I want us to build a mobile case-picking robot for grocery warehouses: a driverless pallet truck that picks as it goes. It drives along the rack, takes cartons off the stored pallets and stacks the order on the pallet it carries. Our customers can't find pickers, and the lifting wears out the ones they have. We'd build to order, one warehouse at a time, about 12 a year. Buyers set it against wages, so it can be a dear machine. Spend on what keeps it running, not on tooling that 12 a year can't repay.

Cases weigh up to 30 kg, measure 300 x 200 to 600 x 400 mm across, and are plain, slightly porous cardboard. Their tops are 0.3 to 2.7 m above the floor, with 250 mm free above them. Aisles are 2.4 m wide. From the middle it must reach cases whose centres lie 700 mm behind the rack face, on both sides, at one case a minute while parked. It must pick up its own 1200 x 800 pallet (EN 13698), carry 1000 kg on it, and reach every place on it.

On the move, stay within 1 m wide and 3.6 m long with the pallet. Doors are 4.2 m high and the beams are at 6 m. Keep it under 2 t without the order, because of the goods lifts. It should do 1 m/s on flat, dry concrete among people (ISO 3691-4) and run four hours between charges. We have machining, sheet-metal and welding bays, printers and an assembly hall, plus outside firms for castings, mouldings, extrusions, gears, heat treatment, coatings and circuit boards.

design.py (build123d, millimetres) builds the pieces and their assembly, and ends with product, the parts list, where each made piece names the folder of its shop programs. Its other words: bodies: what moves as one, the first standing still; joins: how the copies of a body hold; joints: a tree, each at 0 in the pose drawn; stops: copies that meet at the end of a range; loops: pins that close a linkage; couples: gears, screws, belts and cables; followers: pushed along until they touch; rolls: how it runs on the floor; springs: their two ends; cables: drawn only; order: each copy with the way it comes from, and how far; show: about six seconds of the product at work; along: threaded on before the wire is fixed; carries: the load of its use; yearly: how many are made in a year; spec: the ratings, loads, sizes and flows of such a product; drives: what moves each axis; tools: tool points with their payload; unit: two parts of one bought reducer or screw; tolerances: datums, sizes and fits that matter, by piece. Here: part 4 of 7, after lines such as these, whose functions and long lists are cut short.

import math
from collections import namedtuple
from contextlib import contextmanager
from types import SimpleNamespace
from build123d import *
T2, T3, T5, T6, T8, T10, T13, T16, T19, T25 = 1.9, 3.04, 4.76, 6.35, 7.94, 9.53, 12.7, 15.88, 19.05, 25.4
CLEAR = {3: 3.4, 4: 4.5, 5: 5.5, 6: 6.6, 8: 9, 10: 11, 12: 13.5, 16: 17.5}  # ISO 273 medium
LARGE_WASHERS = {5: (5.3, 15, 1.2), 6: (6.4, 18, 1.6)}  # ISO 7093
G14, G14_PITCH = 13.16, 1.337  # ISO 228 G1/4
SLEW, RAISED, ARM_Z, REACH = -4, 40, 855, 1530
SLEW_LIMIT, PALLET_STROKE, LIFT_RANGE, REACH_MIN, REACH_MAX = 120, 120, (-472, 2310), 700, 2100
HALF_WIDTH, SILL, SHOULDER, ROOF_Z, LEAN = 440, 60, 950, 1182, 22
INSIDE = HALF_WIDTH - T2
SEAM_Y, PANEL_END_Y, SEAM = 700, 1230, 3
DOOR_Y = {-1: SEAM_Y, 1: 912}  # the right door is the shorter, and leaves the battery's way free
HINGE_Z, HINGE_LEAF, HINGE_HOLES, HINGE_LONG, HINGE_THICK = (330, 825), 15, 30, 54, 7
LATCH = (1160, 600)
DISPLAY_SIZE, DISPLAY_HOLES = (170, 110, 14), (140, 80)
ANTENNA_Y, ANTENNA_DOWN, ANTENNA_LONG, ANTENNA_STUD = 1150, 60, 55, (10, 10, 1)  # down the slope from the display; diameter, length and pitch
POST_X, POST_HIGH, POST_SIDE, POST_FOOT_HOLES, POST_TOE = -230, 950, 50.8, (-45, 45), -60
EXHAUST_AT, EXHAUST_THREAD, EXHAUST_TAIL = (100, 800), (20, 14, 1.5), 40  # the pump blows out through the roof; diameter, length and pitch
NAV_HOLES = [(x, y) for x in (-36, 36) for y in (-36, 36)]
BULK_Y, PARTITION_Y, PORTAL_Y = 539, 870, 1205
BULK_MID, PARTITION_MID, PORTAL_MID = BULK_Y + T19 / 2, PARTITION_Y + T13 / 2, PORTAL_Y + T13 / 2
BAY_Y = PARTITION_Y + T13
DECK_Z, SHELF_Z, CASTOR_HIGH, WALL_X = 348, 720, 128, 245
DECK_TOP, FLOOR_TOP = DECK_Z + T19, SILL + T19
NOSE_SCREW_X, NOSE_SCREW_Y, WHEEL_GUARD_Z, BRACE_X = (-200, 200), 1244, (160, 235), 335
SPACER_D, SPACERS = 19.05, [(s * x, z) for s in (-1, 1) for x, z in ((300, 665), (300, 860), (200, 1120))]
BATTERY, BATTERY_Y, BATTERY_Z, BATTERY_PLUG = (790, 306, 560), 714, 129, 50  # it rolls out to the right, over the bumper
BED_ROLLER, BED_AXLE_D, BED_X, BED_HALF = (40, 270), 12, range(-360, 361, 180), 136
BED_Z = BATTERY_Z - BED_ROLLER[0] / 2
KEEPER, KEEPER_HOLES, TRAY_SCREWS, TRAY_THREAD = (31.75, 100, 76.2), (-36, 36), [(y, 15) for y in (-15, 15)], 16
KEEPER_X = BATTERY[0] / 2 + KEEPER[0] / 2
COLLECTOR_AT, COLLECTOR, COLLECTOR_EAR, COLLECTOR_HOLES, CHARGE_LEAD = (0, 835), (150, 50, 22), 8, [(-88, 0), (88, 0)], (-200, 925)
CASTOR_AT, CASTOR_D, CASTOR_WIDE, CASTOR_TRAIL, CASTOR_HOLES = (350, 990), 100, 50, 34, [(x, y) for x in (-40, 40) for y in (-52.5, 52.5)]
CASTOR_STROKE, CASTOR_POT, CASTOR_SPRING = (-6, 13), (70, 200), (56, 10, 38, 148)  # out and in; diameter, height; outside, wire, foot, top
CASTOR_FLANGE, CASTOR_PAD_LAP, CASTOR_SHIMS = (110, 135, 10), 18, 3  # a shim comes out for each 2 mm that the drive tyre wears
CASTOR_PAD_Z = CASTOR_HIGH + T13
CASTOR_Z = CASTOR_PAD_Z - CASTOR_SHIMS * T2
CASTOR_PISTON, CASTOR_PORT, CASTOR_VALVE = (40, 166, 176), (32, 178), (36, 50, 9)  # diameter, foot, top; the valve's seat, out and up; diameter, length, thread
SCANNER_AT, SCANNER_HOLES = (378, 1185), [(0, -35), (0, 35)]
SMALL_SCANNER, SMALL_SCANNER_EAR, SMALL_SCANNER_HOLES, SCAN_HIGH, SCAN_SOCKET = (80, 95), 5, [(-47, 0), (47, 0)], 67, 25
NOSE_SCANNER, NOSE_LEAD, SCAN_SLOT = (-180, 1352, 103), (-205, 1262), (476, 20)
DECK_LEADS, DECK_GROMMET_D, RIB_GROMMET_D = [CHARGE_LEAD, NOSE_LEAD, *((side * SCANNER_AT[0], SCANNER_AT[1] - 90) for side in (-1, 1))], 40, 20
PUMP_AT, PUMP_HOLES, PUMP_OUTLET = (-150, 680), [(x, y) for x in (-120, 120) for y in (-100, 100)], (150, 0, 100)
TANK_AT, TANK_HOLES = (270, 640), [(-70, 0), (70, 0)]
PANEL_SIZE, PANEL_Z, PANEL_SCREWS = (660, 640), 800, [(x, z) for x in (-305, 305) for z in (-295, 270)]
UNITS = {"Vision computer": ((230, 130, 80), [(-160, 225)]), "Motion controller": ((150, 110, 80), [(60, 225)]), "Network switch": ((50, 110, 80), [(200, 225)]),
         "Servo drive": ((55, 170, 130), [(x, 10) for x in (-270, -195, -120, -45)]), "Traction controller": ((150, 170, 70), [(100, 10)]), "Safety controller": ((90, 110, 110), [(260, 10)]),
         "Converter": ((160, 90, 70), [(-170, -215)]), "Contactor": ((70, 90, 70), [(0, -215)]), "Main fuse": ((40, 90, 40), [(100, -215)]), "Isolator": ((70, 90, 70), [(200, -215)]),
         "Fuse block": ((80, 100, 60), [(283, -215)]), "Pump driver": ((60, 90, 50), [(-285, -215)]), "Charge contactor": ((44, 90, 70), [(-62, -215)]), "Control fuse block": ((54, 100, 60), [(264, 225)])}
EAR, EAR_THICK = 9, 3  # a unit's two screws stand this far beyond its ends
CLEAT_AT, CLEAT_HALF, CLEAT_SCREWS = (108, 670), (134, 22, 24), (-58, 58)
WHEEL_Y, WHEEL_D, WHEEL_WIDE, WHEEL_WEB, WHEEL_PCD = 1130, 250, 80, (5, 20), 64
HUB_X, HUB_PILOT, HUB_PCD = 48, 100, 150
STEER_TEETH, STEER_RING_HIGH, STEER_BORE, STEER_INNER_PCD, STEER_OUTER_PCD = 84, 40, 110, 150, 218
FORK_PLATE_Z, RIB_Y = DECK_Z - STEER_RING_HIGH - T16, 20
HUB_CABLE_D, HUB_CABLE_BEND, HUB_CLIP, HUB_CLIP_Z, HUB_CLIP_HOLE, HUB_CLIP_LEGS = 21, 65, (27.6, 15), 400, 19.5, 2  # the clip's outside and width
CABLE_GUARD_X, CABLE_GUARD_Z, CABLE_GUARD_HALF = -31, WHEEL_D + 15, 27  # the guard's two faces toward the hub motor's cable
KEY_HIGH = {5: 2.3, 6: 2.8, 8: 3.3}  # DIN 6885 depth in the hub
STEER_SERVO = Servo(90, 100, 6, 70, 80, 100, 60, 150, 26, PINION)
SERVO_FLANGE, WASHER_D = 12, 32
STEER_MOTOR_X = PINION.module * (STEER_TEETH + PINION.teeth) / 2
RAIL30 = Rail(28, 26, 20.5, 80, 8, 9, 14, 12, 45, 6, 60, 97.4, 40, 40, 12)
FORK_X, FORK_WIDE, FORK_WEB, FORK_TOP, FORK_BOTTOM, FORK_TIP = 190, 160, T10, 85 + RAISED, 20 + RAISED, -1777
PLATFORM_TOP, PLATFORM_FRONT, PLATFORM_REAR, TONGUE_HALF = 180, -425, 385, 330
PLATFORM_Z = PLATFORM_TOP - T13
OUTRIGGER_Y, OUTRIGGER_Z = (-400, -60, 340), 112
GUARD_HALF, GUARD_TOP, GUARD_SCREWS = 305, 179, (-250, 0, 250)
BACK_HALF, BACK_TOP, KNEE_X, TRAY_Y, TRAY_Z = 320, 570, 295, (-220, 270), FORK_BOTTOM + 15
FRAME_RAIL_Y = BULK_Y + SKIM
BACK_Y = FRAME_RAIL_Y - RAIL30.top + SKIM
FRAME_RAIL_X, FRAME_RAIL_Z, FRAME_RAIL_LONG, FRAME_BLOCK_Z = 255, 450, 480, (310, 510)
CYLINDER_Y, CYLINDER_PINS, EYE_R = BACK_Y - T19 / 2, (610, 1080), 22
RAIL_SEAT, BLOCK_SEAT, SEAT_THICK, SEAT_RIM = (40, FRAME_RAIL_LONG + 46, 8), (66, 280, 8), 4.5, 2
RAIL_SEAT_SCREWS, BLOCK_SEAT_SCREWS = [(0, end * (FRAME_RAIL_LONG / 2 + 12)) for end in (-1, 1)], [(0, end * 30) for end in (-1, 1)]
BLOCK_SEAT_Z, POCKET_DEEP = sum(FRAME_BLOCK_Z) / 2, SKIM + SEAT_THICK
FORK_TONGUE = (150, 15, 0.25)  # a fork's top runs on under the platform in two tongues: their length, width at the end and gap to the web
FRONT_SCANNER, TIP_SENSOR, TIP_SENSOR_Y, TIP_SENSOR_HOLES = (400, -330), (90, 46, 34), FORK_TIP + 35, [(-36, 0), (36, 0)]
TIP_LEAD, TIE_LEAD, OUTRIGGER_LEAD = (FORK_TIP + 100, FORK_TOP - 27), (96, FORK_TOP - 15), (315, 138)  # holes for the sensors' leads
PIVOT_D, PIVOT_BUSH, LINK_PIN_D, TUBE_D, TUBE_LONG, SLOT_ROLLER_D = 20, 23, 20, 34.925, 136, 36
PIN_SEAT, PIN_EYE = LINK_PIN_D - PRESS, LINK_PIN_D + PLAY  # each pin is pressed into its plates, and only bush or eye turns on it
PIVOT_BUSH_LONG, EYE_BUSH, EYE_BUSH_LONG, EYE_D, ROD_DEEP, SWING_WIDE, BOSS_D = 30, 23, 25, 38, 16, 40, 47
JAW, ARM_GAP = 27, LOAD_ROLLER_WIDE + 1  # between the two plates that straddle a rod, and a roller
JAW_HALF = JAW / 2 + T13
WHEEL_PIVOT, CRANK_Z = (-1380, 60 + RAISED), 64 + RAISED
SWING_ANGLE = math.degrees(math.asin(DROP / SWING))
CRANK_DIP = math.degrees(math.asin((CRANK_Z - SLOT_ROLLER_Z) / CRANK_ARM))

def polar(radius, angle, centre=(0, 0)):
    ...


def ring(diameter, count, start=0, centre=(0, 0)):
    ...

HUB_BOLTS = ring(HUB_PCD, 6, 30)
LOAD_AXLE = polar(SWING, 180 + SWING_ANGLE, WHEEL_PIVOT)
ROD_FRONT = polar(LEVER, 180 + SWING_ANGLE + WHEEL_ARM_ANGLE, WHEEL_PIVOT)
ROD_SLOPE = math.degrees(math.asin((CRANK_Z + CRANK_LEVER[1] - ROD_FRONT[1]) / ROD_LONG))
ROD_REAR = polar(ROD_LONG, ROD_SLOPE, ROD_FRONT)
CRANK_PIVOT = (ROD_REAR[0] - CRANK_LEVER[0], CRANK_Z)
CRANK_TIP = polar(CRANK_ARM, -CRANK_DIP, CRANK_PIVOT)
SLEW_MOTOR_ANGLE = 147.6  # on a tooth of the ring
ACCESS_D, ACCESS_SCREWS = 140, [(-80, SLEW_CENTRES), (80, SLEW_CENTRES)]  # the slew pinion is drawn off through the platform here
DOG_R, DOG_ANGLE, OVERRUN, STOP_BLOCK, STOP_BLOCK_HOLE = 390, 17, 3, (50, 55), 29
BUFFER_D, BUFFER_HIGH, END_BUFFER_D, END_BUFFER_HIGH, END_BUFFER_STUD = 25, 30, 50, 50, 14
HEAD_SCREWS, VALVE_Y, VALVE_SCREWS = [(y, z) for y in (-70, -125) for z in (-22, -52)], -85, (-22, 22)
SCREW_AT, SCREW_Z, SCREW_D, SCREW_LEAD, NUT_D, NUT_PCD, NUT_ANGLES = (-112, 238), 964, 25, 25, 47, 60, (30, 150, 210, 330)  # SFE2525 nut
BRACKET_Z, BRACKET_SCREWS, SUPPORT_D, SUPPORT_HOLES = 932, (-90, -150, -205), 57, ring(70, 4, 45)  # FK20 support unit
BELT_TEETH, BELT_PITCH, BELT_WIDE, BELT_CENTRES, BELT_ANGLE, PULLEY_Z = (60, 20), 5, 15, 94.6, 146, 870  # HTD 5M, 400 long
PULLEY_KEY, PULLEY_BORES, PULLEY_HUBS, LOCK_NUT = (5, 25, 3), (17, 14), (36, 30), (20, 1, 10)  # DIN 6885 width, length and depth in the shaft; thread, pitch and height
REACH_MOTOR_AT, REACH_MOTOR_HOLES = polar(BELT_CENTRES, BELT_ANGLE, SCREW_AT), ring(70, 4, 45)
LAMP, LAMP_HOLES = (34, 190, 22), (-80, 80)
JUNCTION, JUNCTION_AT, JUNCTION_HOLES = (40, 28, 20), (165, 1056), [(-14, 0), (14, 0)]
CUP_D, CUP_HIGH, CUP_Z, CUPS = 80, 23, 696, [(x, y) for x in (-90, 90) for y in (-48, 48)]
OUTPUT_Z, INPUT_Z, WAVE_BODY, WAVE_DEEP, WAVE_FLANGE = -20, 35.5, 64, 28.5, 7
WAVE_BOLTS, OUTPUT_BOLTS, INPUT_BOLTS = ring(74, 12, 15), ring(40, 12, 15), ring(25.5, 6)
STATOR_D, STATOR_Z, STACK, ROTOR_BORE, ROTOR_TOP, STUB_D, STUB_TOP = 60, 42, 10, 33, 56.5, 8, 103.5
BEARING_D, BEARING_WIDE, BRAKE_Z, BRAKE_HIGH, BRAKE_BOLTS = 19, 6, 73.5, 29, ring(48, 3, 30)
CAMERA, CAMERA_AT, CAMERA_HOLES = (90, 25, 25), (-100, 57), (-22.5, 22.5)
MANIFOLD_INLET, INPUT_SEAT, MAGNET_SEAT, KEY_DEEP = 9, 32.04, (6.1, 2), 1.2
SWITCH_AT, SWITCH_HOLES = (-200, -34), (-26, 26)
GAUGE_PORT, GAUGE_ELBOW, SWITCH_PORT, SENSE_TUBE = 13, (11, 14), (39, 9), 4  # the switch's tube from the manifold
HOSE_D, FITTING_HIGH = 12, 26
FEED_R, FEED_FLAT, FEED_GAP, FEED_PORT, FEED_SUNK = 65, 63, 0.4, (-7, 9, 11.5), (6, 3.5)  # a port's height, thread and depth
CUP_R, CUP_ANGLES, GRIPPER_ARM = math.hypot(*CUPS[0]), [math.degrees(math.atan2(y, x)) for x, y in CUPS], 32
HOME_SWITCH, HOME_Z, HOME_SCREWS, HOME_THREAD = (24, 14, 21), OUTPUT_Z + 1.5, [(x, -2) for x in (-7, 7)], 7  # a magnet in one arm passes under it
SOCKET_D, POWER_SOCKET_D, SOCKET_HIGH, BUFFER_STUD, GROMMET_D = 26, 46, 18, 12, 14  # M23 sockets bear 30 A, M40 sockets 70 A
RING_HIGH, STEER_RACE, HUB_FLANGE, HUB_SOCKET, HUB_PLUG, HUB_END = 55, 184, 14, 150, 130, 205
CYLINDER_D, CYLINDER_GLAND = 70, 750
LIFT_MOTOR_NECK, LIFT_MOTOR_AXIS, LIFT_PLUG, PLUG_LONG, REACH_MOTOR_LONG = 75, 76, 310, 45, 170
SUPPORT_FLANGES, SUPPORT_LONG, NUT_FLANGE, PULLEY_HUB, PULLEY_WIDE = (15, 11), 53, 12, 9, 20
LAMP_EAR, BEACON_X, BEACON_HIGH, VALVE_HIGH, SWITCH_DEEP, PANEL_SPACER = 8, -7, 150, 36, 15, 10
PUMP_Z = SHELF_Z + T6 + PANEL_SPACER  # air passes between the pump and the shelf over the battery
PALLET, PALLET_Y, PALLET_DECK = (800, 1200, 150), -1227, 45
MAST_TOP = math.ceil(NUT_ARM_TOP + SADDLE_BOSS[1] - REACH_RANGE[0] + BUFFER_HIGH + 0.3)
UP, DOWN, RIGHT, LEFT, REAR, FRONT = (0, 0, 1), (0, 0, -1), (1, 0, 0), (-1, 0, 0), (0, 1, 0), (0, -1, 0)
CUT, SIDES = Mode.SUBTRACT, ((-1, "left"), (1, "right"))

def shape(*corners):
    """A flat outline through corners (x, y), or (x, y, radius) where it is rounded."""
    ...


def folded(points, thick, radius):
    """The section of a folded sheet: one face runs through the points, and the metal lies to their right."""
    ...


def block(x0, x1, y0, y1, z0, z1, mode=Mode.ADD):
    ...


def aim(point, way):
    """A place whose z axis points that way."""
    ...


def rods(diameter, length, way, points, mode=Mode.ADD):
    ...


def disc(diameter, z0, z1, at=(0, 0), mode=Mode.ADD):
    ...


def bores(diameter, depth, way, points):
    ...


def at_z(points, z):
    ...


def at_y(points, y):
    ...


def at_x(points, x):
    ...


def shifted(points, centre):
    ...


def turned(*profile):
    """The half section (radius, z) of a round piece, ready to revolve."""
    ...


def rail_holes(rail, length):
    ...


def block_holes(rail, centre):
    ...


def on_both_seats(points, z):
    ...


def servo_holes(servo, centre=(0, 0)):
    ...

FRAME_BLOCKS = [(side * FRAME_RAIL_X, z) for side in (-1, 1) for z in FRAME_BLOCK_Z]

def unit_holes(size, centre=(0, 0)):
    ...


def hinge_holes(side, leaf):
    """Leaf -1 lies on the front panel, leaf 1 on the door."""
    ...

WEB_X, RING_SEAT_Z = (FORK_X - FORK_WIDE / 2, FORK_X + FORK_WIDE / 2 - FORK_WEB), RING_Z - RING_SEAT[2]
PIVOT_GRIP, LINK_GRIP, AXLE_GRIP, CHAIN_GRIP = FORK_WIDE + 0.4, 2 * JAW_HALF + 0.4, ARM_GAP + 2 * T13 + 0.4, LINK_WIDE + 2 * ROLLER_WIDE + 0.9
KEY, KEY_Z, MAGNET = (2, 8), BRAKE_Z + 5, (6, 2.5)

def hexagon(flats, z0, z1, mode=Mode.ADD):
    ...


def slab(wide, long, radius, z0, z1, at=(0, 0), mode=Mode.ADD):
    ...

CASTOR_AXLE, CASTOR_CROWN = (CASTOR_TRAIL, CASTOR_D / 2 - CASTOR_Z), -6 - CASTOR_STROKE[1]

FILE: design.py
def make_cylinder():
    """Hangs by its eye; pump, motor and valves lie beside the barrel."""
    top = CYLINDER_PINS[1]
    with BuildPart() as barrel:
        disc(CYLINDER_D, CYLINDER_GLAND, top - EYE_R - 0.15)
        disc(CYLINDER_D, top - 270, top - 90, (-CYLINDER_D - 6, 0))
        block(-CYLINDER_D - 36, 0, -30, 30, top - 90, top - 40)
        disc(POWER_SOCKET_D, top - 270 - SOCKET_HIGH, top - 270, (-CYLINDER_D - 6, 0))
        extrude(Plane.YZ * shape((-20, top - 40), (20, top - 40), (20, top + 20, 19), (-20, top + 20, 19)), amount=JAW / 2 - 0.1, both=True)
        bores(PIN_EYE, JAW, RIGHT, [(-JAW / 2, 0, top)])
        disc(28.1, CYLINDER_GLAND, CYLINDER_GLAND + 20, mode=CUT)
        disc(50.1, CYLINDER_GLAND + 20, CYLINDER_GLAND + 40 + PALLET_STROKE, mode=CUT)
    return barrel.part


def make_cylinder_rod():
    low, piston = CYLINDER_PINS[0], CYLINDER_GLAND + 20 + RAISED
    with BuildPart() as rod:
        extrude(Plane.XZ * shape((-20, low - 20, 19), (20, low - 20, 19), (20, low + 50), (-20, low + 50)), amount=JAW_HALF, both=True)
        block(-20, 20, -T19 / 2 - 0.5, T19 / 2 + 0.5, low - 20, low + EYE_R + 0.15, CUT)
        bores(PIN_EYE, 2 * JAW_HALF, REAR, [(0, -JAW_HALF, low)])
        disc(28, low + 50, piston)
        disc(50, piston, piston + 20)
    return rod.part


def make_battery():
    wide, long, high = BATTERY
    with BuildPart() as tray:
        slab(wide, long, 6, 0, high - 12)
        with Locations((0, 0, high - 6)), GridLocations(wide / 8 - 1, long / 3 - 2, 8, 3):  # 24 cells
            Box(wide / 8 - 7, long / 3 - 8, 12)
        block(wide / 2, wide / 2 + 30, BATTERY_PLUG - 35, BATTERY_PLUG + 35, high - 130, high - 50)  # its DIN 160 A plug
        block(wide / 2, wide / 2 + 38, -80, 80, high / 2 - 8, high / 2 + 8)  # the handle that it is pulled out by
        block(wide / 2, wide / 2 + 28, -68, 68, 0, high / 2 + 8, CUT)
        bores(8, TRAY_THREAD, LEFT, at_x(TRAY_SCREWS, wide / 2))
    return tray.part


def make_collector():
    """Its two sprung brushes run up onto the charger's plate on the floor."""
    wide, long, high = COLLECTOR
    with BuildPart() as collector:
        slab(wide + 50, long, 6, -COLLECTOR_EAR, 0)
        slab(wide, long, 4, -high, 0)
        for x in (-40, 40):
            slab(50, 30, 3, -high - 12, -high, (x, 0))
        bores(CLEAR[6], COLLECTOR_EAR, DOWN, at_z(COLLECTOR_HOLES, 0))
    return collector.part


def make_vacuum_pump():
    with BuildPart() as pump:
        slab(270, 230, 10, 0, 6)
        block(-90, 90, -50, 50, 6, 40)
        rods(150, 150, LEFT, [(20, 0, 100)])
        rods(170, 110, RIGHT, [(20, 0, 100)])
        block(-90, -20, -35, 35, 160, 200)  # terminal box
        disc(SOCKET_D, 150, 205, (75, 0))  # inlet
        rods(SOCKET_D, 25, LEFT, [PUMP_OUTLET])
        bores(CLEAR[6], 6, UP, at_z(PUMP_HOLES, 0))
    return pump.part


def make_silencer():
    thread, long, _ = EXHAUST_THREAD
    with BuildPart() as silencer:
        disc(thread, -long, 0)
        hexagon(27, 0, 6)
        disc(24, 6, 45)
        disc(13, -long, 41, mode=CUT)
    return silencer.part


def make_hose_tail():
    """Screwed onto the silencer from under the roof."""
    thread, long, _ = EXHAUST_THREAD
    with BuildPart() as tail:
        hexagon(27, -long - 2, 0)
        disc(19, -EXHAUST_TAIL, 0)
        disc(thread, -long, 0, mode=CUT)
        disc(12, -EXHAUST_TAIL, 0, mode=CUT)
    return tail.part


def make_vacuum_tank():
    with BuildPart() as tank:
        disc(110, 6, 290)
        fillet(tank.edges().group_by(Axis.Z)[-1], 30)
        slab(170, 60, 8, 0, 6)
        disc(SOCKET_D, 280, 305)
        rods(SOCKET_D, 70, REAR, [(0, 0, 150)])
        bores(CLEAR[6], 6, UP, at_z(TANK_HOLES, 0))
    return tank.part


def make_unit(size):
    """A boxed electrical unit, with two ears and a row of keyed plugs on its face."""
    wide, high, deep = size
    with BuildPart() as unit:
        slab(wide, high, 4, 0, deep - 10)
        slab(min(wide - 8, 40), high + 4 * EAR, 4, 0, EAR_THICK)
        block(6 - wide / 2, wide / 2 - 6, -high / 4, high / 4, deep - 10, deep)
        bores(CLEAR[5], EAR_THICK, UP, at_z(unit_holes(size), 0))
    return unit.part


def make_scanner():
    with BuildPart() as scanner:
        slab(90, 100, 12, 0, 55)
        revolve(turned((0, 55), (34, 55), (44, 95), (44, 105, 4), (0, 105)), Axis.Z)
        rods(16, 50 + SOCKET_HIGH, FRONT, [(0, 0, 30)])
        bores(6, 10, UP, at_z(SCANNER_HOLES, 0))
    return scanner.part


def make_small_scanner():
    side, high = SMALL_SCANNER
    with BuildPart() as scanner:
        slab(side + 30, side, 8, 0, SMALL_SCANNER_EAR)
        slab(side, side, 10, 0, SCAN_HIGH - 15)
        revolve(turned((0, SCAN_HIGH - 15), (30, SCAN_HIGH - 15), (38, SCAN_HIGH + 15), (38, high, 4), (0, high)), Axis.Z)
        rods(14, side / 2 + SOCKET_HIGH, FRONT, [(0, 0, SCAN_SOCKET)])
        bores(CLEAR[6], SMALL_SCANNER_EAR, UP, at_z(SMALL_SCANNER_HOLES, 0))
    return scanner.part


def make_tip_sensor():
    wide, long, high = TIP_SENSOR
    with BuildPart() as sensor:
        slab(wide, long, 5, -high, 0)
        block(-28, 28, -long / 2, 1 - long / 2, 5 - high, -5, CUT)  # its window
        rods(12, long / 2 + 10, REAR, [(0, 0, -high / 2)])
        bores(CLEAR[5], high, DOWN, at_z(TIP_SENSOR_HOLES, 0))
    return sensor.part


def make_navigation_laser():
    with BuildPart() as laser:
        slab(96, 96, 10, 0, 70)
        revolve(turned((0, 70), (38, 70), (44, 125), (44, 140, 8), (0, 140)), Axis.Z)
        disc(16, -5, 0)
        bores(6, 12, UP, at_z(NAV_HOLES, 0))
    return laser.part


DISPLAY_SCREWS = [(x * DISPLAY_HOLES[0] / 2, y * DISPLAY_HOLES[1] / 2) for x in (-1, 1) for y in (-1, 1)]


def make_display():
    wide, high, deep = DISPLAY_SIZE
    with BuildPart() as display:
        slab(wide, high, 8, 0, deep)
        slab(wide - 24, high - 24, 2, deep - 1, deep, mode=CUT)
        disc(16, -SOCKET_HIGH, 0)
        bores(5, 8, UP, at_z(DISPLAY_SCREWS, 0))
    return display.part


def make_antenna():
    thread, long, _ = ANTENNA_STUD
    with BuildPart() as antenna:
        revolve(turned((0, -long), (thread / 2, -long), (thread / 2, 0), (9, 0), (9, 8), (5, 12), (4, ANTENNA_LONG, 3), (0, ANTENNA_LONG)), Axis.Z)
    return antenna.part


def make_antenna_nut():
    with BuildPart() as nut:
        hexagon(14, -T2 - 5, -T2)
        disc(ANTENNA_STUD[0], -ANTENNA_STUD[1], 0, mode=CUT)
    return nut.part


def make_stop_button():
    with BuildPart() as button:
        revolve(turned((0, -13), (11, -13), (11, 0), (14.75, 0), (14.75, 11), (9, 11), (9, 20), (20, 22), (20, 39, 9), (0, 39)), Axis.Z)
    return button.part


def make_stop_contacts():
    with BuildPart() as contacts:
        disc(29, -16, -T2)
        block(-19, 19, -10, 10, -47, -16)
        disc(22, -14, 0, mode=CUT)
    return contacts.part


def hinge_screws(leaf):
    return [(leaf * HINGE_LEAF, end * HINGE_HOLES / 2) for end in (-1, 1)]


def make_hinge_leaf(leaf):
    """Lies on z = 0, its pin along y."""
    half, third = HINGE_LONG / 2, HINGE_LONG / 6
    with BuildPart() as hinge:
        slab(HINGE_LEAF + 8, HINGE_LONG, 3, 0, HINGE_THICK, (leaf * (HINGE_LEAF / 2 + 4.5), 0))
        bores(12.4, HINGE_LONG, REAR, [(0, -half, HINGE_THICK)])
        for y0, y1 in ([(0.05 - third, third - 0.05)] if leaf > 0 else [(-half, -third), (third, half)]):
            rods(12, y1 - y0, REAR, [(0, y0, HINGE_THICK)])
            block(leaf * 2, leaf * 8, y0, y1, 1, HINGE_THICK)
        rods(5 if leaf < 0 else 5.1, HINGE_LONG, REAR, [(0, -half, HINGE_THICK)], Mode.ADD if leaf < 0 else CUT)
        bores(5, HINGE_THICK, UP, at_z(hinge_screws(leaf), 0))
    return hinge.part


def make_latch_housing():
    with BuildPart() as housing:
        disc(22, -18, 0)
        slab(20, 20, 1, -18, 0, mode=Mode.INTERSECT)
        disc(28, 0, 4)
        disc(14.1, -18, 4, mode=CUT)
    return housing.part


def make_latch_nut():
    with BuildPart() as nut:
        hexagon(27, -T2 - 5, -T2)
        disc(22, -18, 0, mode=CUT)
    return nut.part


def make_latch_insert():
    with BuildPart() as insert:
        disc(14, -18.05, 3)
        block(-4, 4, -4, 4, -21, 3)
        block(-1, 1, -7, 7, 0, 3, CUT)  # a slot for the driver
    return insert.part


def make_latch_cam():
    with BuildPart() as cam:
        extrude(Plane.XZ * folded([(-10, -18.05), (24, -18.05), (24, -T2), (42, -T2)], 3, 1), amount=9, both=True)
        block(-4, 4, -4, 4, -22, 0, CUT)
    return cam.part


def pulley_key(shaft):
    """The key's outline, on the floor of its keyway in the shaft; the pulley's hub stands on z = 0."""
    wide, long, deep = PULLEY_KEY
    with BuildSketch() as outline, Locations((0, (PULLEY_HUB + PULLEY_WIDE) / 2)):
        SlotOverall(long, wide, rotation=90)
    return Plane.YZ.offset(shaft / 2 - deep) * outline.sketch


def keyed_end(shaft, top):
    disc(shaft, PULLEY_Z, top)
    extrude(Pos(0, 0, PULLEY_Z) * pulley_key(shaft), amount=PULLEY_KEY[0], dir=RIGHT, mode=CUT)


LOCK_NUT_Z = SCREW_Z - SUPPORT_LONG - LOCK_NUT[2]


def make_ball_screw():
    with BuildPart() as screw:
        keyed_end(PULLEY_BORES[0], SCREW_Z)
        disc(20, LOCK_NUT_Z - 1, MAST_TOP + 20)
        disc(SCREW_D, SCREW_Z, MAST_TOP + 3)
    return screw.part


def make_reach_motor_shaft():
    with BuildPart() as shaft:
        keyed_end(PULLEY_BORES[1], BRACKET_Z + T16 - 0.05)
    return shaft.part


def make_pulley_key():
    with BuildPart() as key:
        extrude(pulley_key(2 * PULLEY_KEY[2]), amount=PULLEY_KEY[0], dir=RIGHT)
    return key.part


def make_lock_nut():
    thread, _, high = LOCK_NUT
    with BuildPart() as nut:
        slab(30, 30, 8, 0, high - 1)
        disc(28, 0, high)
        disc(thread, 0, high, mode=CUT)
    return nut.part


def make_ball_nut():
    """Its flange seats on z = 0."""
    with BuildPart() as nut:
        disc(74, 0, NUT_FLANGE)
        block(-37, 37, -28, 28, 0, NUT_FLANGE, Mode.INTERSECT)
        disc(NUT_D, NUT_FLANGE - 57, 0)
        disc(SCREW_D + 0.08, -57, 57, mode=CUT)
        bores(CLEAR[6], NUT_FLANGE, UP, at_z([polar(NUT_PCD / 2, a) for a in NUT_ANGLES], 0))
    return nut.part


def make_support(flange, pilot, bore):
    with BuildPart() as support:
        slab(68, 68, 8, 0, flange)
        disc(SUPPORT_D, -pilot, 0)
        disc(bore, -pilot, flange, mode=CUT)
        bores(CLEAR[6], flange, UP, at_z(SUPPORT_HOLES, 0))
    return support.part


def make_reach_motor():
    with BuildPart() as motor:
        slab(60, 60, 5, 0, 10)
        slab(60, 60, 14, 10, REACH_MOTOR_LONG - 30)
        disc(54, 10, REACH_MOTOR_LONG)
        disc(SOCKET_D, 10, REACH_MOTOR_LONG + SOCKET_HIGH)
        disc(50, -3, 0)
        disc(34, -44, 0)  # an outboard bearing takes the belt's pull
        disc(14.1, -44, 0, mode=CUT)
        bores(6, 10, UP, at_z(REACH_MOTOR_HOLES, 0))
    return motor.part


PULLEY_D = [count * BELT_PITCH / math.pi - 1.14 for count in BELT_TEETH]


def make_pulley(outside, bore, hub):
    with BuildPart() as pulley:
        disc(hub, 0, PULLEY_HUB)
        disc(outside, PULLEY_HUB, PULLEY_HUB + PULLEY_WIDE)
        for z in (PULLEY_HUB, PULLEY_HUB + PULLEY_WIDE - 1.5):
            disc(outside + 7, z, z + 1.5)
        disc(bore + 0.02, 0, PULLEY_HUB + PULLEY_WIDE, mode=CUT)
        block(0, bore / 2 + KEY_HIGH[5], -PULLEY_KEY[0] / 2, PULLEY_KEY[0] / 2, 0, PULLEY_HUB + PULLEY_WIDE, CUT)
        bores(5, hub, RIGHT, [(0, 0, PULLEY_HUB / 2)])
    return pulley.part


def make_belt():
    """Round the large pulley at the origin and the small one on the x axis."""
    with BuildPart() as belt:
        for back, mode in ((2.2, Mode.ADD), (0, CUT)):
            large, small = (d / 2 + back for d in PULLEY_D)
            lean = math.degrees(math.acos((large - small) / BELT_CENTRES))
            with BuildSketch():
                with BuildLine():
                    first, second = CenterArc((0, 0), large, lean, 360 - 2 * lean), CenterArc((BELT_CENTRES, 0), small, -lean, 2 * lean)
                    Line(first @ 1, second @ 0)
                    Line(second @ 1, first @ 0)
                make_face()
            extrude(amount=BELT_WIDE, mode=mode)
    return belt.part


def make_lamp():
    wide, long, deep = LAMP
    with BuildPart() as lamp:
        slab(wide, long - 44, 4, 0, deep)
        fillet(lamp.edges().group_by(Axis.Z)[-1], 3)
        slab(wide, long, 6, 0, LAMP_EAR)
        bores(CLEAR[4], LAMP_EAR, UP, [(0, y, 0) for y in LAMP_HOLES])
    return lamp.part


def make_beacon():
    with BuildPart() as beacon:
        revolve(turned((0, -BUFFER_STUD), (3, -BUFFER_STUD), (3, 0), (15, 0), (22, 15), (22, BEACON_HIGH, 10), (0, BEACON_HIGH)), Axis.Z)
    return beacon.part


def make_junction_box():
    wide, high, deep = JUNCTION
    with BuildPart() as box:
        slab(wide, high, 4, 0, deep)
        bores(CLEAR[4], deep, UP, at_z(JUNCTION_HOLES, 0))
    return box.part


def make_camera():
    wide, high, deep = CAMERA
    with BuildPart() as camera:
        slab(wide, high, high / 2 - 0.5, 0, deep)
        slab(wide - 6, high - 6, high / 2 - 3.5, deep - 1, deep, mode=CUT)
        bores(3, 5, UP, [(x, 0, 0) for x in CAMERA_HOLES])
    return camera.part


def make_camera_glass():
    wide, high, deep = CAMERA
    with BuildPart() as glass:
        slab(wide - 6, high - 6, high / 2 - 3.5, deep - 1, deep)
        bores(7, 0.5, DOWN, [(x, 0, deep) for x in (-32, -17, 5, 18)])  # colour camera, two imagers and the projector
    return glass.part


def make_reducer_housing():
    with BuildPart() as housing:
        disc(WAVE_BODY - 0.02, OUTPUT_Z + 1, WAVE_DEEP)
        chamfer(housing.edges().filter_by(GeomType.CIRCLE), 0.8)
        disc(84, -WAVE_FLANGE, 0)
        bores(3.5, WAVE_FLANGE, DOWN, at_z(WAVE_BOLTS, 0))
        disc(54.9, OUTPUT_Z, -2, mode=CUT)
        disc(24.9, OUTPUT_Z, WAVE_DEEP, mode=CUT)
    return housing.part


def make_reducer_output():
    with BuildPart() as output:
        disc(54, OUTPUT_Z, -2.3)
        disc(24.9, OUTPUT_Z, 0, mode=CUT)
        bores(3, 4.5, UP, at_z(OUTPUT_BOLTS, OUTPUT_Z))
    return output.part


def make_reducer_input():
    with BuildPart() as shaft:
        disc(24, OUTPUT_Z - 1, INPUT_Z)
        disc(32, WAVE_DEEP + 0.4, INPUT_Z)
        disc(19, OUTPUT_Z - 1, INPUT_Z, mode=CUT)
        bores(3, 4.5, DOWN, at_z(INPUT_BOLTS, INPUT_Z))
    return shaft.part


def make_stator():
    r, top = STATOR_D / 2, STATOR_Z + STACK
    with BuildPart() as stator:
        revolve(turned((21.5, STATOR_Z), (22.8, STATOR_Z), (22.8, STATOR_Z - 4.5, 1.5), (r - 1.8, STATOR_Z - 4.5, 1.5), (r - 1.8, STATOR_Z), (r, STATOR_Z), (r, top), (r - 1.8, top),
                       (r - 1.8, top + 4.5, 1.5), (22.8, top + 4.5, 1.5), (22.8, top), (21.5, top)), Axis.Z)
    return stator.part


def make_brake():
    with BuildPart() as brake:
        disc(56, BRAKE_Z + 5, BRAKE_Z + BRAKE_HIGH)
        rods(5.5, 5, UP, at_z(BRAKE_BOLTS, BRAKE_Z))
        disc(15, BRAKE_Z, BRAKE_Z + BRAKE_HIGH, mode=CUT)
        bores(3.2, BRAKE_HIGH, UP, at_z(BRAKE_BOLTS, BRAKE_Z))
    return brake.part


def make_brake_disc():
    with BuildPart() as rotor:
        disc(40.5, BRAKE_Z + 0.05, BRAKE_Z + 4.95)
        disc(14, BRAKE_Z + 0.05, BRAKE_Z + 10)
        disc(STUB_D + 0.02, BRAKE_Z, BRAKE_Z + 10, mode=CUT)
        block(0, STUB_D / 2 + 1, -KEY[0] / 2, KEY[0] / 2, BRAKE_Z, BRAKE_Z + 10, CUT)
    return rotor.part


def make_brake_key():
    with BuildPart() as key:
        with BuildSketch(Plane.YZ.offset(STUB_D / 2 - KEY_DEEP)), Locations((0, KEY_Z)):
            SlotOverall(KEY[1], KEY[0], rotation=90)
        extrude(amount=KEY[0])
    return key.part


def make_suction_cup():
    """As it stands while it grips; its lip seals round 68 mm, which hold 236 N at 0.65 bar."""
    r = CUP_D / 2
    with BuildPart() as cup:
        revolve(turned((3, 9.5), (G14 / 2, 9.5), (G14 / 2, -6), (16, -6, 2), (17, -9, 3), (r - 9, -12, 4), (r - 5, 4 - CUP_HIGH), (r, 2 - CUP_HIGH), (r, -CUP_HIGH), (r - 6, -CUP_HIGH),
                       (r - 13, 4 - CUP_HIGH), (3, 4 - CUP_HIGH)), Axis.Z)
        hexagon(17, -6, 0)
        disc(6, -CUP_HIGH, 10, mode=CUT)
    return cup.part


def make_hose_fitting():
    with BuildPart() as fitting:
        revolve(turned((0, -7), (G14 / 2, -7), (G14 / 2, 0), (9.9, 0), (9.9, FITTING_HIGH - 3, 1), (7, FITTING_HIGH - 3), (8, FITTING_HIGH), (0, FITTING_HIGH)), Axis.Z)
        hexagon(20, 0, 5.5)
        disc(8.5, -7, FITTING_HIGH, mode=CUT)
        disc(HOSE_D + 0.2, 3, FITTING_HIGH, mode=CUT)
    return fitting.part


ELBOW_LONG, ELBOW_HIGH = CUP_R - FEED_FLAT, 30


def make_hose_elbow():
    """Its stud points down z, and its spout along x."""
    with BuildPart() as elbow:
        disc(G14, -7, 0)
        hexagon(17, 0, 8)
        disc(15, 8, ELBOW_LONG)
        rods(19.8, ELBOW_HIGH + 5, RIGHT, [(-8, 0, ELBOW_LONG)])
        rods(16, ELBOW_HIGH, RIGHT, [(0, 0, ELBOW_LONG)])
        disc(8.5, -7, ELBOW_LONG, mode=CUT)
        bores(HOSE_D + 0.2, ELBOW_HIGH + 5, RIGHT, [(-5, 0, ELBOW_LONG)])
    return elbow.part


def make_vacuum_valve():
    with BuildPart() as valve:
        slab(32, 56, 3, 0, VALVE_HIGH)
        rods(26, 48, RIGHT, [(-24, 0, VALVE_HIGH - 12)])  # the coil
        rods(18, 42, FRONT, [(0, 0, VALVE_HIGH - 12)])
        disc(23, -6, 0)
        bores(CLEAR[4], VALVE_HIGH + 1, UP, [(0, y, 0) for y in VALVE_SCREWS])
    return valve.part


def make_vacuum_switch():
    with BuildPart() as switch:
        slab(62, 26, 4, 0, SWITCH_DEEP, (0, 9))
        slab(34, 14, 2, SWITCH_DEEP - 1, SWITCH_DEEP, (0, 10), CUT)  # its display
        bores(CLEAR[3], SWITCH_DEEP, UP, [(x, 0, 0) for x in SWITCH_HOLES])
        port = (*SWITCH_PORT, SWITCH_DEEP / 2)
        rods(9, 10, LEFT, [port])  # its push-in port
        bores(SENSE_TUBE + 0.2, 10, LEFT, [port])
    return switch.part


def make_gauge_elbow():
    """Its stud points down z, and its spout along x."""
    high, long = GAUGE_ELBOW
    with BuildPart() as elbow:
        disc(5, -3.5, 0)
        hexagon(8, 0, 4)
        disc(7, 4, high)
        rods(9, long + 4, RIGHT, [(-4, 0, high)])
        disc(2.5, -3.5, high, mode=CUT)
        bores(SENSE_TUBE + 0.2, long + 2, RIGHT, [(-2, 0, high)])
    return elbow.part


def make_home_switch():
    wide, deep, high = HOME_SWITCH
    with BuildPart() as switch:
        slab(wide, deep, 2, HOME_Z, HOME_Z + high, (0, FEED_FLAT + deep / 2))
        bores(CLEAR[3], deep, REAR, at_y(HOME_SCREWS, FEED_FLAT))
    return switch.part


def make_pallet():
    wide, long, high = PALLET
    with BuildPart() as pallet:
        slab(wide, long, 25, high - PALLET_DECK, high)
        for x in (-350, 0, 350):
            slab(100, long, 24, 0, high - PALLET_DECK, (x, 0))
        for y in (-265, 265):
            extrude(Plane.YZ * shape(*[(y + dy, z, 15) for dy, z in ((-185, 25), (185, 25), (185, high - PALLET_DECK), (-185, high - PALLET_DECK))]), amount=wide, both=True, mode=CUT)
    return pallet.part


def make_case(size):
    with BuildPart() as case:
        slab(size[0], size[1], 3, 0, size[2])
    return case.part


# ======================================== assembly ========================================
# Each call is one step of the order: it says where the copies stand, which way they come from, and what holds them.
PLACES, BODIES, JOINS, ORDER, JOINTS, SCREWS, SPRINGS = {}, {"truck": []}, [], [], {}, {}, []
now = SimpleNamespace(frame=Location(), body="truck", steps=ORDER)
SLEWED = Rot(0, 0, SLEW)


def spot(point):
    return [round(value, 3) for value in (now.frame * Pos(*point)).position]


def heading(way):
    return [round(value, 5) for value in (Rot(*now.frame.orientation) * Pos(*way)).position]


def back(way):
    return tuple(-value for value in way)


def sideways(side):
    return side, 0, 0


def level(z):
    return Pos(0, 0, z)


def across(y):
    """For a plate drawn in x and z, with its back on y."""
    return Pos(0, y, 0) * Rot(90, 0, 0)


def behind(y):
    """The same, turned about: its front lies on y."""
    return Pos(0, y, 0) * Rot(0, 0, 180) * Rot(90, 0, 0)


def along(side, x, thick):
    """For a plate drawn in y and z, with its inner face so far to one side."""
    return Plane.YZ.offset(x if side > 0 else -x - thick).location


def facing(origin, x_way, z_way):
    return Location(Plane(origin=origin, x_dir=x_way, z_dir=z_way))


def stand(piece, *places, body=None, **held):
    names = []
    for place in places:
        PLACES.setdefault(piece, []).append(now.frame * place)
        names.append(f"{piece}-{len(PLACES[piece])}")
    BODIES.setdefault(body or now.body, []).extend(names)
    JOINS.extend([name, other, kind] for kind, others in held.items() for name in names for other in others)
    return names


def put(names, way, travel):
    now.steps.append({"put": names, "from": heading(way), "travel": travel})


def fit(piece, *places, way=UP, travel=40, **more):
    names = stand(piece, *places, **more)
    put(names, way, travel)
    return names


def screws(size, length, way, points, kind="Screw", body=None, above=20):
    """The points lie under the heads, and the shanks point that way."""
    name = f"{kind} M{size}x{length}"
    SCREWS[name] = {"bought": f"{dict(Screw='ISO4762', Button='ISO7380', Countersunk='ISO10642')[kind.split()[0]]} M{size}x{length}"}
    fit(name, *[aim(point, back(way)) for point in points], way=back(way), travel=length + above, body=body)


def buttons(size, length, way, points, body=None):
    screws(size, length, way, points, "Button screw", body)


def screws_on_plastic(size, length, way, points):
    """A large washer spreads each head's load."""
    fit(f"Washer {size}", *[aim(point, back(way)) for point in points], way=back(way), travel=10)
    screws(size, length, way, [tuple(Vector(point) - Vector(way) * LARGE_WASHERS[size][2]) for point in points])


@contextmanager
def group(name, way, travel):
    outer, now.steps = now.steps, []
    yield
    ORDER.append({"group": name, "steps": now.steps})
    now.steps = outer
    put(["@" + name], way, travel)


@contextmanager
def on(body=None, place=Location()):
    """What follows moves with that body, and is measured from that place."""
    before = now.body, now.frame
    now.body, now.frame = body or now.body, now.frame * place
    yield
    now.body, now.frame = before


def joint(name, kind, moves, at, axis, parent=None, **more):
    JOINTS[name] = {"name": name, "type": kind, "on": parent or now.body, "moves": moves, "at": spot(at), "axis": heading(axis), **more}


def circlips(shaft, grip, place, pin):
    for end in (-1, 1):
        with on(place=place):
            fit(f"Circlip {shaft}", aim((0, 0, end * (grip / 2 + 0.02)), (0, 0, end)), way=(0, 0, end), travel=5, snap=pin)


def pinned(piece, shaft, grip, place, plates):
    """A pin along z of the place, pressed into these plates, with a circlip at each end."""
    with on(place=place):
        pin = fit(piece, Location(), travel=round(grip) + 8, press=plates)
    circlips(shaft, grip, place, pin)


def gear_motor(name, servo, body, turn=0):
    """Sets the motor down on z = 0."""
    put(stand(name, Location()) + stand(name + " shaft", Rot(0, 0, turn), body=body), UP, 90)
    joint(body, "hinge", body, (0, 0, 0), UP)


def keyed_pinion(piece, servo, body, turn=0):
    gear, low = servo.pinion, -servo.reach - servo.pinion.wide
    with on(body, Rot(0, 0, turn)):
        fit(piece, level(low), way=DOWN, travel=gear.wide + 2)
        fit("End washer", level(low + gear.sunk - T3), way=DOWN, travel=20)
        screws(8, 20, UP, [(0, 0, low + gear.sunk - T3)])


def motor_screws(servo, length):
    screws(servo.screw, length, DOWN, at_z(servo_holes(servo), SERVO_FLANGE))


def rails(piece, rail, length, places, screw_long):
    with on(place=places[0]):
        way = heading(UP)
    now.steps.append({"put": stand(piece, *places), "from": way, "travel": 30})
    for place in places:
        with on(place=place):
            screws(rail.screw, screw_long, DOWN, [(0, y, rail.high - rail.sink) for y in rail_holes(rail, length)])


def bed_seats(piece, floor, z, holes, plate):
    """Two seats are clamped to one surface plate and laid in steel-filled epoxy, which takes up the weldment's warp; their screws are tightened when it has set.
    They then lie in one plane within 0.05."""
    with on(place=floor):
        fit(piece, *[Pos(*at) for at in on_both_seats([(0, 0)], z)], travel=20, glue=plate)
        screws(5, 16, DOWN, at_z(on_both_seats(holes, z), SEAT_THICK))


def stop_button(place):
    with on(place=place):
        fit("Stop button", Location(), travel=20)
        fit("Stop contacts", Location(), way=DOWN, travel=15)


def weld_chassis():
    floor = stand("Battery floor", level(SILL))
    now.steps.append({"put": floor})
    bulkhead = fit("Bulkhead", across(BULK_Y + T19), way=FRONT, weld=floor)
    fit("Roller bar", across(BATTERY_Y - BED_HALF), across(BATTERY_Y + BED_HALF + T8), weld=floor)
    shelf = fit("Shelf", level(SHELF_Z), way=REAR, weld=bulkhead)
    partition = fit("Partition", across(BAY_Y), way=REAR, weld=floor + shelf)
    deck = fit("Deck", level(DECK_Z), way=REAR, weld=partition)
    fit("Portal", across(PORTAL_Y + T13), weld=deck)
    fit("Post pad", Pos(POST_X, PARTITION_MID, ROOF_Z - T13), weld=partition)
    for side in (-1, 1):
        fit("Partition brace", along(side, BRACE_X, T10) * Pos(BAY_Y, DECK_TOP), weld=deck + partition)
        wall = fit("Wheel wall", along(side, WALL_X, T13), way=REAR, weld=deck + partition)
        plate = fit("Castor plate", level(CASTOR_HIGH + T13 / 2) * Rot(0, 90 - 90 * side, 0) * level(-T13 / 2), way=sideways(side), weld=wall + partition)
        fit("Castor pad", Pos(side * CASTOR_AT[0], CASTOR_AT[1], CASTOR_PAD_Z), weld=plate)
        fit("Slot plate", along(side, FORK_X - T25 / 2, T25), way=FRONT, weld=bulkhead + floor)
        fit("Cylinder lug", along(side, JAW / 2, T13) * Pos(CYLINDER_Y, CYLINDER_PINS[1]), way=FRONT, weld=bulkhead)
    fit("Scanner shelf", level(NOSE_SCANNER[2] - T6), way=REAR, travel=100, weld=["Wheel wall-1"])
    fit("Cowl spacer", *[aim(point, FRONT) for point in at_y(SPACERS, BULK_Y)], way=FRONT, weld=bulkhead)
    fit("Deck grommet", *[Pos(*at, DECK_Z) for at in DECK_LEADS], travel=25, snap=deck)


def small_scanner(place, way, travel):
    with on(place=place):
        fit("Small scanner", Location(), way=way, travel=travel)
        screws(6, 12, DOWN, at_z(SMALL_SCANNER_HOLES, SMALL_SCANNER_EAR))


def fit_castor(side, hand):
    """Its spring bears 2 kN, and 4 kN at its inner stop, where the drive wheel still keeps 4 kN.
    At rest its valve shuts the damper: the truck then stands on the tyres, and 30 kg at full reach lean it 1 mrad."""
    plunger, fork, wheel, (_, _, foot, top) = f"{hand} castor plunger", f"{hand} castor", f"{hand} castor wheel", CASTOR_SPRING
    with on(place=Pos(side * CASTOR_AT[0], CASTOR_AT[1], CASTOR_Z)):
        for k in reversed(range(CASTOR_SHIMS)):
            fit("Castor shim", level(k * T2), way=DOWN, travel=90)
        spring = stand("Castor spring", level(foot))
        put(stand("Castor top", Location()) + spring + stand("Castor plunger", Location(), body=plunger) + stand("Castor fork", Location(), body=fork)
            + stand("Castor wheel", aim((0, *CASTOR_AXLE), RIGHT), body=wheel), DOWN, CASTOR_POT[1] + 80)
        screws(10, 25, UP, at_z(CASTOR_HOLES, -5))
        fit("Castor valve", aim((0, *CASTOR_PORT), REAR), way=REAR, travel=15)
        joint(plunger, "slide", plunger, (0, 0, 0), UP, range=list(CASTOR_STROKE))  # it runs out where the floor dips
        joint(fork, "hinge", fork, (0, 0, 0), UP, plunger)
        joint(wheel, "hinge", wheel, (0, *CASTOR_AXLE), RIGHT, fork)
        SPRINGS.append({"copy": spring[0], "from": [plunger, spot((0, 0, foot))], "to": ["truck", spot((0, 0, top))]})

def fit_wheels():
    axle = Pos(0, 0, WHEEL_D / 2) * Plane.YZ.location
    with on(place=Pos(0, WHEEL_Y)):
        joint("steer", "hinge", "wheel fork", (0, 0, DECK_Z), UP, range=[-90, 90])
        with group("steered wheel", DOWN, 420), on("wheel fork"):
            plate = fit("Wheel fork plate", level(FORK_PLATE_Z))
            cheek = fit("Wheel fork cheek", axle * level(HUB_X), way=DOWN, weld=plate)
            fit("Wheel fork rib", *[across(y) * Pos(HUB_X + T19, FORK_PLATE_Z) for y in (-RIB_Y, RIB_Y + T13)], way=RIGHT, weld=plate + cheek)
            fit("Cable guard", Location(), way=DOWN, travel=130, weld=plate + cheek)
            put(stand("Steering ring gear", level(DECK_Z)) + stand("Steering ring inner", level(DECK_Z), body="truck"), UP, 120)
            screws(10, 30, UP, at_z(ring(STEER_OUTER_PCD, 8, 22.5), FORK_PLATE_Z))
            with on(place=axle):
                put(stand("Hub motor", Location()) + stand("Hub motor output", Location(), body="drive wheel"), UP, 70)
                screws(10, 30, DOWN, at_z(HUB_BOLTS, HUB_X + T19 + HUB_FLANGE))
                fit("Drive wheel", Location(), way=DOWN, travel=90, body="drive wheel")
                screws(10, 30, UP, at_z(ring(WHEEL_PCD, 6), WHEEL_WEB[0]), body="drive wheel")
                joint("drive", "hinge", "drive wheel", (0, 0, 0), UP)
        screws(10, 35, DOWN, at_z(ring(STEER_INNER_PCD, 8, 22.5), DECK_TOP), above=60)
        with on("wheel fork", facing((CABLE_GUARD_X, 0, HUB_CLIP_Z), REAR, RIGHT)):  # below this clip the cable turns with the fork; 0.6 m above it take the twist
            fit("Cable clip", Location(), travel=10)
            buttons(6, 12, DOWN, [(HUB_CLIP_HOLE, 0, HUB_CLIP_LEGS)])
        with on(place=Pos(STEER_MOTOR_X, 0, DECK_TOP)):
            with group("steering drive", UP, 80):
                gear_motor("Steering motor", STEER_SERVO, "steering pinion")
                keyed_pinion("Pinion", STEER_SERVO, "steering pinion")
            motor_screws(STEER_SERVO, 25)
    for side, hand in SIDES:
        fit_castor(side, hand)
        with on(place=Pos(side * SCANNER_AT[0], SCANNER_AT[1], CASTOR_HIGH)):
            fit("Safety scanner", level(T13), way=sideways(side), travel=120)
            screws(6, 20, UP, at_z(SCANNER_HOLES, 0))
    small_scanner(Pos(*NOSE_SCANNER), REAR, 110)


def swing_arm(plates, pivot, angle, x):
    """plates: each pair, from the inside outward, and the gap between its two."""
    tube = fit("Pivot tube", aim((x, *pivot), RIGHT))
    for plate, gap in plates:
        for side in (-1, 1):
            fit(plate, Pos(x, 0, 0) * along(side, gap / 2, T13) * Pos(*pivot) * Rot(0, 0, angle), way=sideways(side), travel=70, weld=tube)
    for side in (-1, 1):
        fit("Pivot bush", aim((x + side * TUBE_LONG / 2, *pivot), sideways(-side)), way=sideways(side), travel=35, press=tube)


def pair(plate, side):
    """The two copies of that plate in the left or the right fork."""
    return [f"{plate}-{k + 2 * (side > 0)}" for k in (1, 2)]


def fit_linkage(side, hand):
    """A crank, turned by the chassis as the frame rises, pulls the load roller down by as much."""
    x, arm, crank, rod = side * FORK_X, f"{hand} wheel arm", f"{hand} crank", f"{hand} pull rod"
    with group(f"{hand} linkage", DOWN, 140):
        bar = fit("Pull rod", Pos(x, 0, 0) * along(1, -T25 / 2, T25) * Pos(*ROD_FRONT) * Rot(0, 0, ROD_SLOPE), body=rod)
        fit("Rod bush", *[aim((x - EYE_BUSH_LONG / 2, *eye), RIGHT) for eye in (ROD_FRONT, ROD_REAR)], way=RIGHT, travel=30, body=rod, press=bar)
        with on(arm):
            with group(arm, UP, 80):
                swing_arm([("Lever plate", JAW), ("Wheel arm plate", ARM_GAP)], WHEEL_PIVOT, 180 + SWING_ANGLE, x)
                axle, roller = aim((x, *LOAD_AXLE), RIGHT), f"{hand} load roller"
                fit("Load roller", axle, way=FRONT, travel=90, body=roller)
                joint(roller, "hinge", roller, (x, *LOAD_AXLE), RIGHT)
                pinned("Load axle", LINK_PIN_D, AXLE_GRIP, axle, pair("Wheel arm plate", side))
            pinned("Link pin", LINK_PIN_D, LINK_GRIP, aim((x, *ROD_FRONT), RIGHT), pair("Lever plate", side))
        with on(crank):
            with group(crank, DOWN, 80):
                swing_arm([("Crank plate", JAW)], CRANK_PIVOT, -CRANK_DIP, x)
            pinned("Link pin", LINK_PIN_D, LINK_GRIP, aim((x, *ROD_REAR), RIGHT), pair("Crank plate", side))
    for pivot in (WHEEL_PIVOT, CRANK_PIVOT):
        # The welded webs' gap is measured, and the shims are picked from 1 to 3 thick to leave 0.5 to 1 of end play; grease holds them until the pin is in
        fit("Shim ring", *[aim((x + end * (FORK_WIDE / 2 - FORK_WEB), *pivot), sideways(-end)) for end in (-1, 1)], way=DOWN, travel=70)
        pinned("Pivot pin", PIVOT_D, PIVOT_GRIP, aim((x, *pivot), sideways(side)), [f"{web}-{1 + (side > 0)}" for web in ("Fork web", "Outer fork web")])
    joint(crank, "hinge", crank, (x, *CRANK_PIVOT), RIGHT)
    joint(rod, "hinge", rod, (x, *ROD_REAR), RIGHT, crank)
    joint(arm, "hinge", arm, (x, *WHEEL_PIVOT), RIGHT)


def weld_load_frame():
    platform = fit("Platform", level(PLATFORM_Z))
    seat = fit("Ring seat", level(RING_SEAT_Z), way=DOWN, weld=platform)
    inner_webs, ribs = [], {}
    for side in (-1, 1):
        inner, outer = (fit(web, along(side, x, FORK_WEB), way=DOWN, weld=platform + seat) for web, x in zip(("Fork web", "Outer fork web"), WEB_X))
        top = fit("Fork top", Pos(side * FORK_X, 0, FORK_TOP - T10 / 2) * Rot(0, 90 - 90 * side, 0) * level(-T10 / 2), way=FRONT, travel=FORK_TONGUE[0] + 20, weld=inner + outer)
        fit("Pallet stop", Pos(side * FORK_X, PALLET_Y + PALLET[1] / 2 + 0.5, FORK_TOP), weld=top)
        ribs[side] = fit("Outrigger", *[across(y + T19 / 2) if side > 0 else behind(y - T19 / 2) for y in OUTRIGGER_Y], way=DOWN, weld=platform + outer)
        inner_webs += inner
    fit("Fork tie", across(PLATFORM_FRONT + T19), way=DOWN, travel=120, weld=platform + inner_webs)
    fit("Trunk tray", level(TRAY_Z), way=DOWN, weld=inner_webs)
    plate = fit("Back plate", across(BACK_Y), weld=platform)
    fit("Knee", *[along(side, KNEE_X, T13) * Pos(BACK_Y - T19, PLATFORM_TOP) for side in (-1, 1)], weld=platform + plate)
    stops = {side: Rot(0, 0, SLEW_MOTOR_ANGLE + side * (DOG_ANGLE + SLEW_LIMIT + OVERRUN)) * Pos(DOG_R, side * (T16 + END_BUFFER_HIGH), PLATFORM_TOP) for side in (-1, 1)}
    fit("Stop block", *[place * across(T16 / 2) for place in stops.values()], weld=platform)
    fit("Gear guard", Rot(0, 0, 90) * level(PLATFORM_TOP), travel=60, weld=platform)
    bed_seats("Frame block seat", behind(BACK_Y - POCKET_DEEP), BLOCK_SEAT_Z, BLOCK_SEAT_SCREWS, plate)
    for side, place in stops.items():  # the slew's dogs meet these beyond its range
        with on(place=place):
            fit("End buffer", aim((0, -side * T16 / 2, STOP_BLOCK_HOLE), (0, -side, 0)), way=(0, -side, 0), travel=16)
    for side in (-1, 1):
        for rib, y in zip(ribs[side][1:], OUTRIGGER_Y[1:]):
            fit("Rib grommet", aim((side * OUTRIGGER_LEAD[0], y + T19 / 2, OUTRIGGER_LEAD[1]), FRONT), way=FRONT, travel=25, snap=[rib])
    fit("Access cover", level(PLATFORM_Z - T3), way=DOWN, travel=20)
    screws(6, 12, UP, at_z(ACCESS_SCREWS, PLATFORM_Z - T3))
    fit("Pallet guard", across(PLATFORM_FRONT), way=FRONT)
    buttons(6, 12, REAR, [(x, PLATFORM_FRONT - T3, PLATFORM_Z + T13 / 2) for x in GUARD_SCREWS])
    for side in (-1, 1):  # the scanners look along the pallet's sides, and the sensors out of its far end
        small_scanner(facing((side * FRONT_SCANNER[0], FRONT_SCANNER[1], PLATFORM_Z), (0, side, 0), DOWN), UP, 60)
        with on(place=Pos(side * FORK_X, TIP_SENSOR_Y, FORK_TOP - T10)):
            fit("Tip sensor", Location(), way=DOWN, travel=60)
            screws(5, 40, UP, at_z(TIP_SENSOR_HOLES, -TIP_SENSOR[2]))


def fit_load_frame():
    joint("pallet lift", "slide", "load frame", (0, BULK_Y, FRAME_RAIL_Z), UP, range=[-RAISED, PALLET_STROKE - RAISED])
    bed_seats("Frame rail seat", across(BULK_Y + POCKET_DEEP), FRAME_RAIL_Z, RAIL_SEAT_SCREWS, ["Bulkhead-1"])
    rails("Frame rail", RAIL30, FRAME_RAIL_LONG, [across(FRAME_RAIL_Y) * Pos(side * FRAME_RAIL_X, FRAME_RAIL_Z) for side in (-1, 1)], 30)
    for z in FRAME_BLOCK_Z[::-1]:
        fit("Frame block", *[across(FRAME_RAIL_Y) * Pos(side * FRAME_RAIL_X, z) for side in (-1, 1)], way=DOWN, travel=z - 150, body="load frame")
    for side, hand in SIDES:
        with on(f"{hand} crank", aim((side * FORK_X, *CRANK_TIP), sideways(side))), group(f"{hand} slot roller", UP, 40):
            roller = fit("Slot roller", Location())
            fit("Rod bush", level(-EYE_BUSH_LONG / 2), travel=30, press=roller)
    with on("load frame"):
        with group("load frame", FRONT, 260):
            weld_load_frame()
            for side, hand in SIDES:
                fit_linkage(side, hand)
            put(stand("Lift cylinder", Pos(0, CYLINDER_Y), body="truck") + stand("Lift cylinder rod", Pos(0, CYLINDER_Y)), UP, 50)
            pinned("Link pin", LINK_PIN_D, LINK_GRIP, aim((0, CYLINDER_Y, CYLINDER_PINS[0]), FRONT), ["Back plate-1"])
        screws(8, 30, REAR, at_y([hole for centre in FRAME_BLOCKS for hole in block_holes(RAIL30, centre)], BACK_Y - T19))
    for side, hand in SIDES:
        with on(f"{hand} crank"):
            pinned("Link pin", LINK_PIN_D, LINK_GRIP, aim((side * FORK_X, *CRANK_TIP), sideways(side)), pair("Crank plate", side))
    pinned("Link pin", LINK_PIN_D, LINK_GRIP, aim((0, CYLINDER_Y, CYLINDER_PINS[1]), RIGHT), ["Cylinder lug-1", "Cylinder lug-2"])
    with on(place=Pos(CLEAT_AT[0], CLEAT_Y, CLEAT_AT[1])):
        for turn in (0, 180):
            fit("Cleat half", Rot(turn, 0, 0), way=FRONT)
        screws_on_plastic(6, 55, REAR, [(x, -CLEAT_HALF[1], 0) for x in CLEAT_SCREWS])


CLEAT_Y, PANEL_Y = BULK_Y - CLEAT_HALF[1], BAY_Y + PANEL_SPACER + T6


def fit_power():
    with on(place=Pos(*COLLECTOR_AT, SILL)):
        fit("Charging collector", Location(), way=DOWN)
        screws(6, 20, UP, at_z(COLLECTOR_HOLES, -COLLECTOR_EAR))
    for k, x in enumerate(BED_X, 1):
        place, roller = aim((x, BATTERY_Y, BED_Z), REAR), f"battery roller {k}"
        ORDER.append({"put": stand("Battery roller axle", place, rests=["Roller bar-1", "Roller bar-2"]) + stand("Battery roller", place, body=roller), "path": [[0, 0, 50], [900, 0, 0]]})
        joint(roller, "hinge", roller, (x, BATTERY_Y, BED_Z), REAR)
    fit("Battery", Pos(0, BATTERY_Y, BATTERY_Z), way=RIGHT, travel=900)
    for side in (-1, 1):
        fit("Battery keeper", Pos(side * KEEPER_X, BATTERY_Y, FLOOR_TOP), way=sideways(side))
        screws(8, 90, DOWN, [(side * KEEPER_X, BATTERY_Y + y, FLOOR_TOP + KEEPER[2]) for y in KEEPER_HOLES])
    screws(8, 45, LEFT, at_x(shifted(TRAY_SCREWS, (BATTERY_Y, BATTERY_Z)), KEEPER_X + KEEPER[0] / 2))
    fit("Panel spacer", *[Pos(*at, SHELF_Z + T6) for at in shifted(PUMP_HOLES, PUMP_AT)])
    for piece, at, z, holes, screw in (("Vacuum pump", PUMP_AT, PUMP_Z, PUMP_HOLES, 25), ("Vacuum tank", TANK_AT, SHELF_Z + T6, TANK_HOLES, 12)):
        fit(piece, Pos(*at, z), travel=520)
        screws(6, screw, DOWN, at_z(shifted(holes, at), z + 6))
    corners = shifted(PANEL_SCREWS, (0, PANEL_Z))
    fit("Panel spacer", *[aim(point, REAR) for point in at_y(corners, BAY_Y)], way=REAR)
    with group("electrical panel", UP, 720):
        fit("Electrical panel", across(PANEL_Y) * Pos(0, PANEL_Z))
        for piece, (size, spots) in UNITS.items():
            fit(piece, *[behind(PANEL_Y) * Pos(-x, PANEL_Z + z) for x, z in spots], way=REAR)
        screws(5, 10, FRONT, [(x, PANEL_Y + EAR_THICK, PANEL_Z + z) for size, spots in UNITS.values() for at in spots for x, z in unit_holes(size, at)])
    screws(6, 25, FRONT, at_y(corners, PANEL_Y))


def fit_door(side, hand):
    out, door, latch, seam = sideways(side), f"{hand} door", f"{hand} latch", DOOR_Y[side] + SEAM / 2
    for z in HINGE_Z:
        place = facing((side * HALF_WIDTH, seam, z), REAR, out)
        put(stand("Hinge frame leaf", place) + stand("Hinge door leaf", place, body=door), out, 20)
    screws(5, 8, out, at_x(hinge_holes(side, -1), side * INSIDE))
    joint(door, "hinge", door, (side * (HALF_WIDTH + HINGE_THICK), seam, HINGE_Z[0]), (0, 0, -side), range=[0, 120], after={latch: 90}, holds_by="hand")
    with on(door):
        fit("Door" if side < 0 else "Right door", along(side, INSIDE, T2), way=back(out))
        screws(5, 8, out, at_x(hinge_holes(side, 1), side * INSIDE))
        with on(place=facing((side * HALF_WIDTH, *LATCH), REAR, out)):
            put(stand("Latch housing", Location()) + stand("Latch insert", Location(), body=latch), UP, 25)
            fit("Latch nut", Location(), way=DOWN, travel=22)
            fit("Latch cam", Location(), way=DOWN, travel=25, body=latch)
            # Either cam opens upward, so its weight keeps it shut
            joint(latch, "hinge", latch, (0, 0, 0), (0, 0, side), range=[0, 90], holds_by=[f"Latch insert-{1 + (side > 0)}", f"Latch housing-{1 + (side > 0)}"])
